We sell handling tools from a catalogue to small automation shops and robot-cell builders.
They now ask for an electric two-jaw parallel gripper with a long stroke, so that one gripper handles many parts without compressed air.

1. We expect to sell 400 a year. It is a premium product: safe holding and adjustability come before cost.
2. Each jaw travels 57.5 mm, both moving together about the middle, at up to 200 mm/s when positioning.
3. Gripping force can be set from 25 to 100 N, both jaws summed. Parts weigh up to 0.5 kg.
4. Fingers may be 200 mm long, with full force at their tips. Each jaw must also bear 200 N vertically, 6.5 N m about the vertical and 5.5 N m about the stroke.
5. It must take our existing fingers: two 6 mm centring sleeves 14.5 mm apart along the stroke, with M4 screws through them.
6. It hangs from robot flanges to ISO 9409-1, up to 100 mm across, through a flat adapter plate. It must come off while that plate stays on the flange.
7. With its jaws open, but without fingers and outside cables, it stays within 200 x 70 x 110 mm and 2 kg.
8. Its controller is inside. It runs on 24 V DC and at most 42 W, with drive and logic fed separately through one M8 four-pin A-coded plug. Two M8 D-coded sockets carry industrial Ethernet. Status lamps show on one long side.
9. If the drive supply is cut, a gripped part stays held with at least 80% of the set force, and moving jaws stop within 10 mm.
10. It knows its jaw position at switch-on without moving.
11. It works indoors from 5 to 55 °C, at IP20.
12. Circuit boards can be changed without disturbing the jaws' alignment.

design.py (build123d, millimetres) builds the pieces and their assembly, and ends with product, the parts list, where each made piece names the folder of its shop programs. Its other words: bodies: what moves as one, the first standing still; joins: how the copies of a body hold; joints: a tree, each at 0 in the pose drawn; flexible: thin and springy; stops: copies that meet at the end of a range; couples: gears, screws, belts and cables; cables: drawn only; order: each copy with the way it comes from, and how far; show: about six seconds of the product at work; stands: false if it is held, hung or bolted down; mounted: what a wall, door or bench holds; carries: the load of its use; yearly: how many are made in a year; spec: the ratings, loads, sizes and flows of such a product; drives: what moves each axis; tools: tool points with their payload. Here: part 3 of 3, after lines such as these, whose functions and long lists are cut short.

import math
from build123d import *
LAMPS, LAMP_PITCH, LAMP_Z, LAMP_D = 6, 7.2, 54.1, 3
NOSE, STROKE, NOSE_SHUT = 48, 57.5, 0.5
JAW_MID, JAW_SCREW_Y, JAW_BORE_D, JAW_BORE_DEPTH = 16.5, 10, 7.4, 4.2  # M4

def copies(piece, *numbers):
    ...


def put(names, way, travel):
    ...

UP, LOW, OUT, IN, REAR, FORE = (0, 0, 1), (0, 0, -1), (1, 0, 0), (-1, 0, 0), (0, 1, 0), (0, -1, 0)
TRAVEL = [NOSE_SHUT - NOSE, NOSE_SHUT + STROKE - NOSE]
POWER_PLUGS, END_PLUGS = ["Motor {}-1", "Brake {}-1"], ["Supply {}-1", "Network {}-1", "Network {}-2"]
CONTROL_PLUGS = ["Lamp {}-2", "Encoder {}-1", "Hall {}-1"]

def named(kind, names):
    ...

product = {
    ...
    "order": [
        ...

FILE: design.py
        put(copies("Board screw", 5, 6, 7, 8), UP, 20),
        put(named("plug", CONTROL_PLUGS), UP, 15),
        # No lead is fast to the hood; those of the connector plate are plugged through the end opening once it is on
        {"group": "hood", "steps": [{"put": ["Upper housing-1"]}, put(copies("Light guide", *range(1, LAMPS + 1)), FORE, 8)]},
        put(["@hood"], UP, 55),
        put(copies("Tier screw", 1, 2, 3, 4), UP, 60),
        {"group": "connector plate", "steps": [
            {"put": ["Connector plate-1"]},
            put(["Power inlet shell-1", "Power inlet insert-1", *copies("Power inlet pin", 1, 2, 3, 4)], OUT, 12),
            put(["Inlet nut-1"], IN, 10),
            *[step for n in (1, 2) for step in (put([f"Network port shell-{n}", f"Network port insert-{n}"], OUT, 20), put([f"Port nut-{n}"], IN, 10))]]},
        put(named("plug", END_PLUGS), OUT, 25),
        put(["@connector plate"], OUT, 15),
        put(copies("Plate screw", 1, 2, 3, 4), OUT, 12),
        put(["Cover-1"], OUT, 85),
        put(["Cover-2"], IN, 85),
        put(copies("Low screw", *range(1, 9)), LOW, 20),
        put(copies("Low screw", 9, 10), OUT, 10),
        put(copies("Low screw", 11, 12), IN, 10),
        put(copies("Jaw block", 1, 2), LOW, 12),
        put(copies("Jaw screw", 1, 2, 3, 4), LOW, 18),
        put(["Lamp window-1", "Badge-1", "Earth label-1"], FORE, 5),
        put(["Service cap-1"], OUT, 15),
    ],
    "show": [
        {"move": {"jaw A": TRAVEL[1]}, "seconds": 0.5},
        {"move": {"jaw A": TRAVEL[0]}, "seconds": 1.1},
        {"light": True, "seconds": 0.6},
        {"move": {"jaw A": TRAVEL[1]}, "seconds": 1.1},
        {"move": {"jaw A": -28}, "seconds": 1},
        {"light": True, "seconds": 0.7},
        {"move": {"jaw A": 0}, "seconds": 1},
    ],
    "stands": False,
    "mounted": ["Upper housing-1"],
    "carries": [{"on": [jaw], "newtons": 200} for jaw in copies("Jaw block", 1, 2)],
    "spec": {
        "size": [180.2, 60.2, 100], "grams": 1700, "volts": 24, "watts": 42, "ip": 20,
        "mates": [["Network port shell-1", "M8x1"], ["Network port shell-2", "M8x1"], ["Upper housing-1", "M5"], ["Jaw block-1", "M4"], ["Jaw block-2", "M4"]],
        # 50 N a jaw: at the tip of the longest finger, and so far out that it gives the rated 6.5 N m about z and 5.5 N m about x
        "loads": [{"on": "Jaw block-1", "newtons": 50, "way": OUT, "at": [NOSE + JAW_MID, 0, -200]},
                  {"on": "Jaw block-1", "newtons": 50, "way": OUT, "at": [NOSE + JAW_MID, 130, 0]},
                  {"on": "Jaw block-2", "newtons": 50, "way": REAR, "at": [-NOSE - JAW_MID, 0, -110]}],
    },
}
